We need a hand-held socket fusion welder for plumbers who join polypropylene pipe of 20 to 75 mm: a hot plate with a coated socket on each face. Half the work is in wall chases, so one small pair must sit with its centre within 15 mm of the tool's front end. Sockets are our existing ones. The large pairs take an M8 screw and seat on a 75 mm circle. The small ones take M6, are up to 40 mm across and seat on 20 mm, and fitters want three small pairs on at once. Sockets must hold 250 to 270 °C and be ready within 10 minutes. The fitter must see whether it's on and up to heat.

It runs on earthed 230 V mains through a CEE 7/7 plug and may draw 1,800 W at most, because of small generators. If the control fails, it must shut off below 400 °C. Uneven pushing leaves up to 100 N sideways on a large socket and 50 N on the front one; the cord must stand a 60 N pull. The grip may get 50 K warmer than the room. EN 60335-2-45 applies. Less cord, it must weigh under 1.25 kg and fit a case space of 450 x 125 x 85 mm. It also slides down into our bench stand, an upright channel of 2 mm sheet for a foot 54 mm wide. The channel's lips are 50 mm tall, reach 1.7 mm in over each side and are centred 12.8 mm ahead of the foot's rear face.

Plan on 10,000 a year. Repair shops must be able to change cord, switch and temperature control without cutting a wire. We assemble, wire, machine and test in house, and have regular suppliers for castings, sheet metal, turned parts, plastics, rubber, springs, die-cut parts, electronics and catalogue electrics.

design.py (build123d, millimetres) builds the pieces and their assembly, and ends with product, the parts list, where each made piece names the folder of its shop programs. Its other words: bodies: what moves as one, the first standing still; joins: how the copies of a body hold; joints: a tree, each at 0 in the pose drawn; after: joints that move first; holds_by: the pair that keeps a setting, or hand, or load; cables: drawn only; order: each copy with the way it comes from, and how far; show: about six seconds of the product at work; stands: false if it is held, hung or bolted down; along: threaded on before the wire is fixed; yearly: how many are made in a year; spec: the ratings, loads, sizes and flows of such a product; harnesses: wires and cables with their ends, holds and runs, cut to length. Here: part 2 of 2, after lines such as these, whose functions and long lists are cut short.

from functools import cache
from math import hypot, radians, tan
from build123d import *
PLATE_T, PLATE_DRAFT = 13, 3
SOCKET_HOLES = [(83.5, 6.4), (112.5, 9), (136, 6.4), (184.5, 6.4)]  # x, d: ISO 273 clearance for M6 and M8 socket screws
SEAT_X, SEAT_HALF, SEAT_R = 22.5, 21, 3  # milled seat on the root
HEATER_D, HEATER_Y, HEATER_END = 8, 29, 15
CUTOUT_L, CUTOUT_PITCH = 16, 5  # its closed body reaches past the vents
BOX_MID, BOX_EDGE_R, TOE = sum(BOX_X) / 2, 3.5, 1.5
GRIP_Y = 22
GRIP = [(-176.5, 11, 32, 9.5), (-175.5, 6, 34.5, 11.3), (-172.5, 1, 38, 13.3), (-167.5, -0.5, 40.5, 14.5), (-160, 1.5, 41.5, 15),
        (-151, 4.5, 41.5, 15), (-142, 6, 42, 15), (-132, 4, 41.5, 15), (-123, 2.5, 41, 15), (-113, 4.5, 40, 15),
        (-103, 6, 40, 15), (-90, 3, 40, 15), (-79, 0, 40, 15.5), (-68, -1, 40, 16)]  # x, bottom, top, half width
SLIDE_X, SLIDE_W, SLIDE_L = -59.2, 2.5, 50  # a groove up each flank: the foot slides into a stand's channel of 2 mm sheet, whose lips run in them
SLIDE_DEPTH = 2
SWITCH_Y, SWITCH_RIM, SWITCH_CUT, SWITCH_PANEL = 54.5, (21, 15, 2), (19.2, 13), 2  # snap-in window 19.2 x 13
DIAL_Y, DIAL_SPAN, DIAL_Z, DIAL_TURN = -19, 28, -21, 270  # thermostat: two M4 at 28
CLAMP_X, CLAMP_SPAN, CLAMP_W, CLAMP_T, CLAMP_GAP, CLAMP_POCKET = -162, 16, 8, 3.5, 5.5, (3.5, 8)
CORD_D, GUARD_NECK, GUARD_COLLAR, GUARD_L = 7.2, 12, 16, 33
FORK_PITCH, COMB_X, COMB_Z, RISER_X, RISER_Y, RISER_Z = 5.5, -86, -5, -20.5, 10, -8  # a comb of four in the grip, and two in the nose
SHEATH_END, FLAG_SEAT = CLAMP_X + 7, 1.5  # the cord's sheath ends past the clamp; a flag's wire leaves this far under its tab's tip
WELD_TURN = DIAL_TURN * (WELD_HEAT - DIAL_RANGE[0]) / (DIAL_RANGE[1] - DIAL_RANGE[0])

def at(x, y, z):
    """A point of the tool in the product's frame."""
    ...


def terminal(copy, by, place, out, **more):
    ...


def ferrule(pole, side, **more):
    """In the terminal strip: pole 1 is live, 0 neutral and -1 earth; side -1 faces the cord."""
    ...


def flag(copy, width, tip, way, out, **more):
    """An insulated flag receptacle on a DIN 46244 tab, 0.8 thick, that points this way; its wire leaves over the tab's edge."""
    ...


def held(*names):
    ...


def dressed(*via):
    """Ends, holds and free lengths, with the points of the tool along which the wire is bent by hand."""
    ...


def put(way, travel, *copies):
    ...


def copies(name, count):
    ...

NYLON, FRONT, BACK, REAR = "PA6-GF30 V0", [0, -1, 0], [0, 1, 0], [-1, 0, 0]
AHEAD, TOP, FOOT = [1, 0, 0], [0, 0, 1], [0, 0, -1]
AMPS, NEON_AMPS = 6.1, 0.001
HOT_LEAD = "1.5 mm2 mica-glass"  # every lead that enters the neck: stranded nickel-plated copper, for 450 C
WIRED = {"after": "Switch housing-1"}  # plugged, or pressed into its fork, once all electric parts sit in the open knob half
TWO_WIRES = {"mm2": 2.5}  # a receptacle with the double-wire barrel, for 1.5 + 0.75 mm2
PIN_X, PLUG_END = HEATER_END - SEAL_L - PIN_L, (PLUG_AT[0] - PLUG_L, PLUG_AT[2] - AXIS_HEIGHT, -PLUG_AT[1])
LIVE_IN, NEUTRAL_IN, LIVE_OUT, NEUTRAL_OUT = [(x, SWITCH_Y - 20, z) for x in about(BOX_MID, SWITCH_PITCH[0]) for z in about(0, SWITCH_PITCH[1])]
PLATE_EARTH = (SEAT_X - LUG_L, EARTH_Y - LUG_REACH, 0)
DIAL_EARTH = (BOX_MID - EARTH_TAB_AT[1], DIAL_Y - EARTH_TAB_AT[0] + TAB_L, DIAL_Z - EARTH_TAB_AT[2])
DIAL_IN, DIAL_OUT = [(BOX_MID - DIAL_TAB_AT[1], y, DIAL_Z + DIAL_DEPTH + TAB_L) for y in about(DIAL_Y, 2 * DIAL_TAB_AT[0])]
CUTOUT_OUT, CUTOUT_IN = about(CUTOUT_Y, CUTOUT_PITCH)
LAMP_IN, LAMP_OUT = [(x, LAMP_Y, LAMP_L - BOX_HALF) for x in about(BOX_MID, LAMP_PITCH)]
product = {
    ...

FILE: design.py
    "joints": [
        {"name": "temperature", "type": "hinge", "on": "tool", "moves": "dial", "at": at(BOX_MID, DIAL_Y, DIAL_Z), "axis": FRONT, "range": [0, DIAL_TURN],
         "holds_by": ["Thermostat spindle-1", "Thermostat plate-1"]},  # friction and end stops lie inside the unit
        {"name": "switch", "type": "hinge", "on": "tool", "moves": "rocker", "at": at(BOX_MID, SWITCH_Y + 1, 0), "axis": BACK, "range": [0, 20],
         "holds_by": ["Switch rocker-1", "Switch housing-1"]}],  # its over-centre spring lies inside the unit
    "harnesses": [
        {"name": "Cord", "after": "Mains plug-1",  # bought stripped and with ferrules; its earth core is the longest, and the last to pull tight if the cord slips
         "ends": {"plug": terminal("Mains plug-1", "mould", PLUG_END, REAR), "sheath": {"by": "strip", "at": at(SHEATH_END, GRIP_Y, 0), "along": AHEAD, "pitch": 0},
                  "strip L": ferrule(1, -1), "strip N": ferrule(0, -1), "strip PE": ferrule(-1, -1)},
         "holds": {"guard": {"by": "Cord guard-1", "at": at(GRIP[0][0] - GUARD_L + 2, GRIP_Y, 0), "along": AHEAD},  # its tip fits the sheath without play
                   "clamp": {"by": "Cord clamp-1", "at": at(CLAMP_X, GRIP_Y, 0), "along": AHEAD, "after": "Cord clamp-1"}},
         "runs": [["plug", 1445, at(-490, -680, -60), at(-400, -680, 0), "guard", 45.5, "clamp", SHEATH_END - CLAMP_X, "sheath"],
                  ["sheath", 26, "strip L"], ["sheath", 25, at(-143, 22, 2), "strip N"],
                  dressed("sheath", 35, (-151, 22, 0), (-146, 26.5, -7.5), (-139, 20.5, -10.5), (-136.5, 14, -2), "strip PE")],
         "cables": [{"kind": "3x1 rubber cable H05RN-F", "d": CORD_D, "from": "plug", "to": "sheath", "amps": AMPS}],
         "wires": [["L", "sheath.1", "strip L.1", "1 mm2 flex brown", AMPS], ["N", "sheath.2", "strip N.1", "1 mm2 flex blue", AMPS],
                   ["PE", "sheath.3", "strip PE.1", "1 mm2 flex green-yellow"]]},  # the cord's own cores, from the plug's two pins and its earth contacts
        {"name": "Switch leads", **WIRED,
         "ends": {"strip L": ferrule(1, 1), "strip N": ferrule(0, 1),
                  "switch L in": flag("Switch housing-1", 4.8, LIVE_IN, FOOT, REAR), "switch N in": flag("Switch housing-1", 4.8, NEUTRAL_IN, FOOT, REAR)},
         "holds": held("grip fork L", "grip fork N"),
         "runs": [["strip L", 19.5, "grip fork L"], dressed("grip fork L", 27, (-73, 27.5, -5), (-67, 36, -3.5), "switch L in"),
                  ["strip N", 19, "grip fork N"], dressed("grip fork N", 31, (-75, 23, -3), (-67, 36, 3.5), "switch N in")],
         "wires": [["L", "strip L.1", "switch L in.1", "1 mm2 silicone brown", AMPS], ["N", "strip N.1", "switch N in.1", "1 mm2 silicone blue", AMPS]]},
        {"name": "Cut-out leads", "after": "Thermal cut-out-1",
         "ends": {"cut-out in": terminal("Thermal cut-out-1", "lead", (SEAT_X - CUTOUT_L, CUTOUT_IN, 0), REAR),
                  "cut-out out": terminal("Thermal cut-out-1", "lead", (SEAT_X - CUTOUT_L, CUTOUT_OUT, 0), REAR),
                  "switch L out": flag("Switch housing-1", 4.8, LIVE_OUT, FOOT, AHEAD), "thermostat in": flag("Thermostat body-1", 6.3, DIAL_IN, FRONT, AHEAD, **TWO_WIRES),
                  "lamp in": terminal("Neon lamp-1", "spade 4.8 insulated", LAMP_IN, FRONT, **WIRED)},
         "holds": held("nose fork L"),
         "runs": [dressed("cut-out in", 47, (RISER_X, CUTOUT_IN, 0), (RISER_X, 3, -7), "nose fork L", 37, (RISER_X, 25, -7), (-29, 36, -3.5), "switch L out"),
                  dressed("cut-out out", 74, (-21, CUTOUT_OUT, 0), (-23, -33, 8.5), (-37, -37, 11.5), (-47, -33, 12.5), "thermostat in"),
                  dressed("thermostat in", 69, (-45, -33, 12.5), (-37, -25, 21), (-42.5, -12, 20.5), (-47.5, 0, 20.5), (-53, 13, 20), "lamp in")],
         "wires": [["L switched", "switch L out.1", "cut-out in.1", f"{HOT_LEAD} brown", AMPS], ["L fused", "cut-out out.1", "thermostat in.1", f"{HOT_LEAD} brown", AMPS],
                   ["L fused", "thermostat in.1", "lamp in.1", "0.75 mm2 silicone brown", NEON_AMPS]]},
        {"name": "Earth leads", "after": "Earth lug-1",  # both share a twin ferrule, so that no push-on contact lies between the cord and the plate
         "ends": {"strip PE": ferrule(-1, 1, by="ferrule twin", **WIRED), "plate": terminal("Heating plate-1", "ring M4", PLATE_EARTH, REAR, drawn="Earth lug-1"),
                  "thermostat PE": flag("Thermostat plate-1", 6.3, DIAL_EARTH, TOP, FRONT)},
         "holds": held("grip fork PE", "grip fork bond", "box fork PE"),
         "runs": [["strip PE", 19.5, "grip fork PE"], ["strip PE", 19.5, "grip fork bond"],
                  dressed("grip fork bond", 33, (-81, 11, -4), (-74, 11, 3), (-60, 10.5, 3), "thermostat PE"),
                  dressed("grip fork PE", 41, (-76, 16.5, -4), (-60, 25, -16), "box fork PE"),
                  dressed("box fork PE", 80, (-39, 25, -16), (-35, 11, -1), (-22, 0, 0), (-6, 0, 0), (5, PLATE_EARTH[1], 0), "plate")],
         "wires": [["PE", "strip PE.1", "plate.1", f"{HOT_LEAD} green-yellow"], ["PE", "strip PE.1", "thermostat PE.1", "1 mm2 silicone green-yellow"]]},
        {"name": "Heater leads", "after": "Earth screw-1",  # each crosses the nose, and cools before it reaches its tab; the lamp lies across the thermostat's contacts
         "ends": {"heater L": terminal("Heater pins-1", "weld", (PIN_X, HEATER_Y, 0), REAR), "heater N": terminal("Heater pins-1", "weld", (PIN_X, -HEATER_Y, 0), REAR),
                  "thermostat out": flag("Thermostat body-1", 6.3, DIAL_OUT, FRONT, AHEAD, **TWO_WIRES),
                  "switch N out": flag("Switch housing-1", 4.8, NEUTRAL_OUT, FOOT, AHEAD),
                  "lamp out": terminal("Neon lamp-1", "spade 4.8 insulated", LAMP_OUT, FRONT, **WIRED)},
         "holds": held("nose fork N"),
         "runs": [dressed("heater L", 80, (-20, HEATER_Y, 0), (-21, 16, 8), (-26, -2, 8), (-42, -5, 12.5), "thermostat out"),
                  dressed("heater N", 63, (-22, -HEATER_Y, 0), (-26, -14, -7), "nose fork N", 36, (-26, 19, -7), (-28, 36, 3.5), "switch N out"),
                  dressed("thermostat out", 41, (-45, -5, 12.5), (-37, 3, 21), (-47.5, 13, 20), "lamp out")],
         "wires": [["L heater", "thermostat out.1", "heater L.1", f"{HOT_LEAD} brown", AMPS], ["N switched", "switch N out.1", "heater N.1", f"{HOT_LEAD} blue", AMPS],
                   ["L heater", "thermostat out.1", "lamp out.1", "0.75 mm2 silicone brown", NEON_AMPS]]}],
    "order": [
        {"group": "head", "steps": [
            {"put": ["Heater-1", "Heater seals-1", "Heater pins-1"]},
            put(FRONT, 20, "Heating plate-1"),  # it is cast here
            put(REAR, 30, "Thermal cut-out-1"), put(REAR, 30, "Earth lug-1"), put(REAR, 30, "Toothed washer-1"), put(REAR, 30, "Earth screw-1"),
            put(REAR, 15, *copies("Pin shroud", 2)),  # threaded over the leads' bare ends before these are spot welded, then slid over the welds
            put(REAR, 80, "Thermostat plate-1", "Thermostat body-1", "Thermostat spindle-1", "Thermostat bulb-1"),
            put(REAR, 15, "Keeper washer-1"), put(REAR, 15, "Keeper lock washer-1"), put(REAR, 15, "Keeper screw-1")]},
        {"group": "dial", "steps": [{"put": ["Knob-1"]}, put(FRONT, 20, "Knob ring-1")]},
        {"group": "near shell", "steps": [  # it lies in a fixture on its bolts' heads, and the tool is lowered onto the bolts
            {"put": ["Neck shell-1"]}, put(FRONT, 50, *copies("Plate bolt", 2), *copies("Nose bolt", 2)), put(BACK, 35, "Heat break-1", "Heat break-2")]},
        {"put": ["Knob half-1"]},
        put(FRONT, 30, *copies("Sleeve", 2)), put(BACK, 30, "Neon lamp-1"), put(FRONT, 40, "Heat barrier-1"),
        put(FRONT, 60, "@head"),  # a fixture carries the plate until the neck is bolted on
        put(BACK, 20, *copies("Thermostat washer", 2)), put(BACK, 20, *copies("Thermostat screw", 2)), put(BACK, 25, "@dial"),
        put(FRONT, 40, "Terminal strip-1"), put(FRONT, 30, *copies("Strip screw", 2)),
        put(TOP, 30, "Switch housing-1", "Switch rocker-1"),  # into the knob half's part of its window; the label half closes under its wedges
        put(FRONT, 40, "Heat barrier-2", "Cord guard-1"),  # the second leaf drops over the laid leads
        put(REAR, 30, "Mains plug-1", "Plug contacts-1"),  # the cord is threaded through its guard before both are laid in
        put(FRONT, 20, "Cord clamp-1"), put(FRONT, 30, *copies("Clamp screw", 2)),
        put(FRONT, 40, "Label half-1"), put(FRONT, 40, *copies("Housing screw", 3)),
        put(FRONT, 50, "@near shell"), put(BACK, 20, "Heat break-3", "Heat break-4"), put(BACK, 40, "Neck shell-2"),
        put(BACK, 20, *copies("Conical washer", 4)), put(BACK, 20, *copies("Nut", 4)), put(FRONT, 10, "Label-1")],
    "show": [{"move": {"switch": 20}, "seconds": 0.8}, {"light": True, "seconds": 1}, {"move": {"temperature": WELD_TURN}, "seconds": 3}, {"light": True, "seconds": 1.2}],
    "spec": {"volts": 230, "watts": 1400, "hot": {"Heater-1": 310, "Heating plate-1": 270}, "size": [None, None, 110], "grams": 1000,
             "loads": [{"on": "Heating plate-1", "newtons": 100, "way": BACK, "at": at(SOCKET_HOLES[1][0], 0, PLATE_T / 2)}],
             "mates": [*[["Heating plate-1", f"welding socket on a {d} hole", at(x, 0, PLATE_T / 2), FRONT] for x, d in SOCKET_HOLES], ["Mains plug-1", "CEE 7/7 plug"],
                       *[[half, f"stand's lip in a groove {SLIDE_W} x {SLIDE_DEPTH} x {SLIDE_L}"] for half in ("Label half-1", "Knob half-1")]]},
}
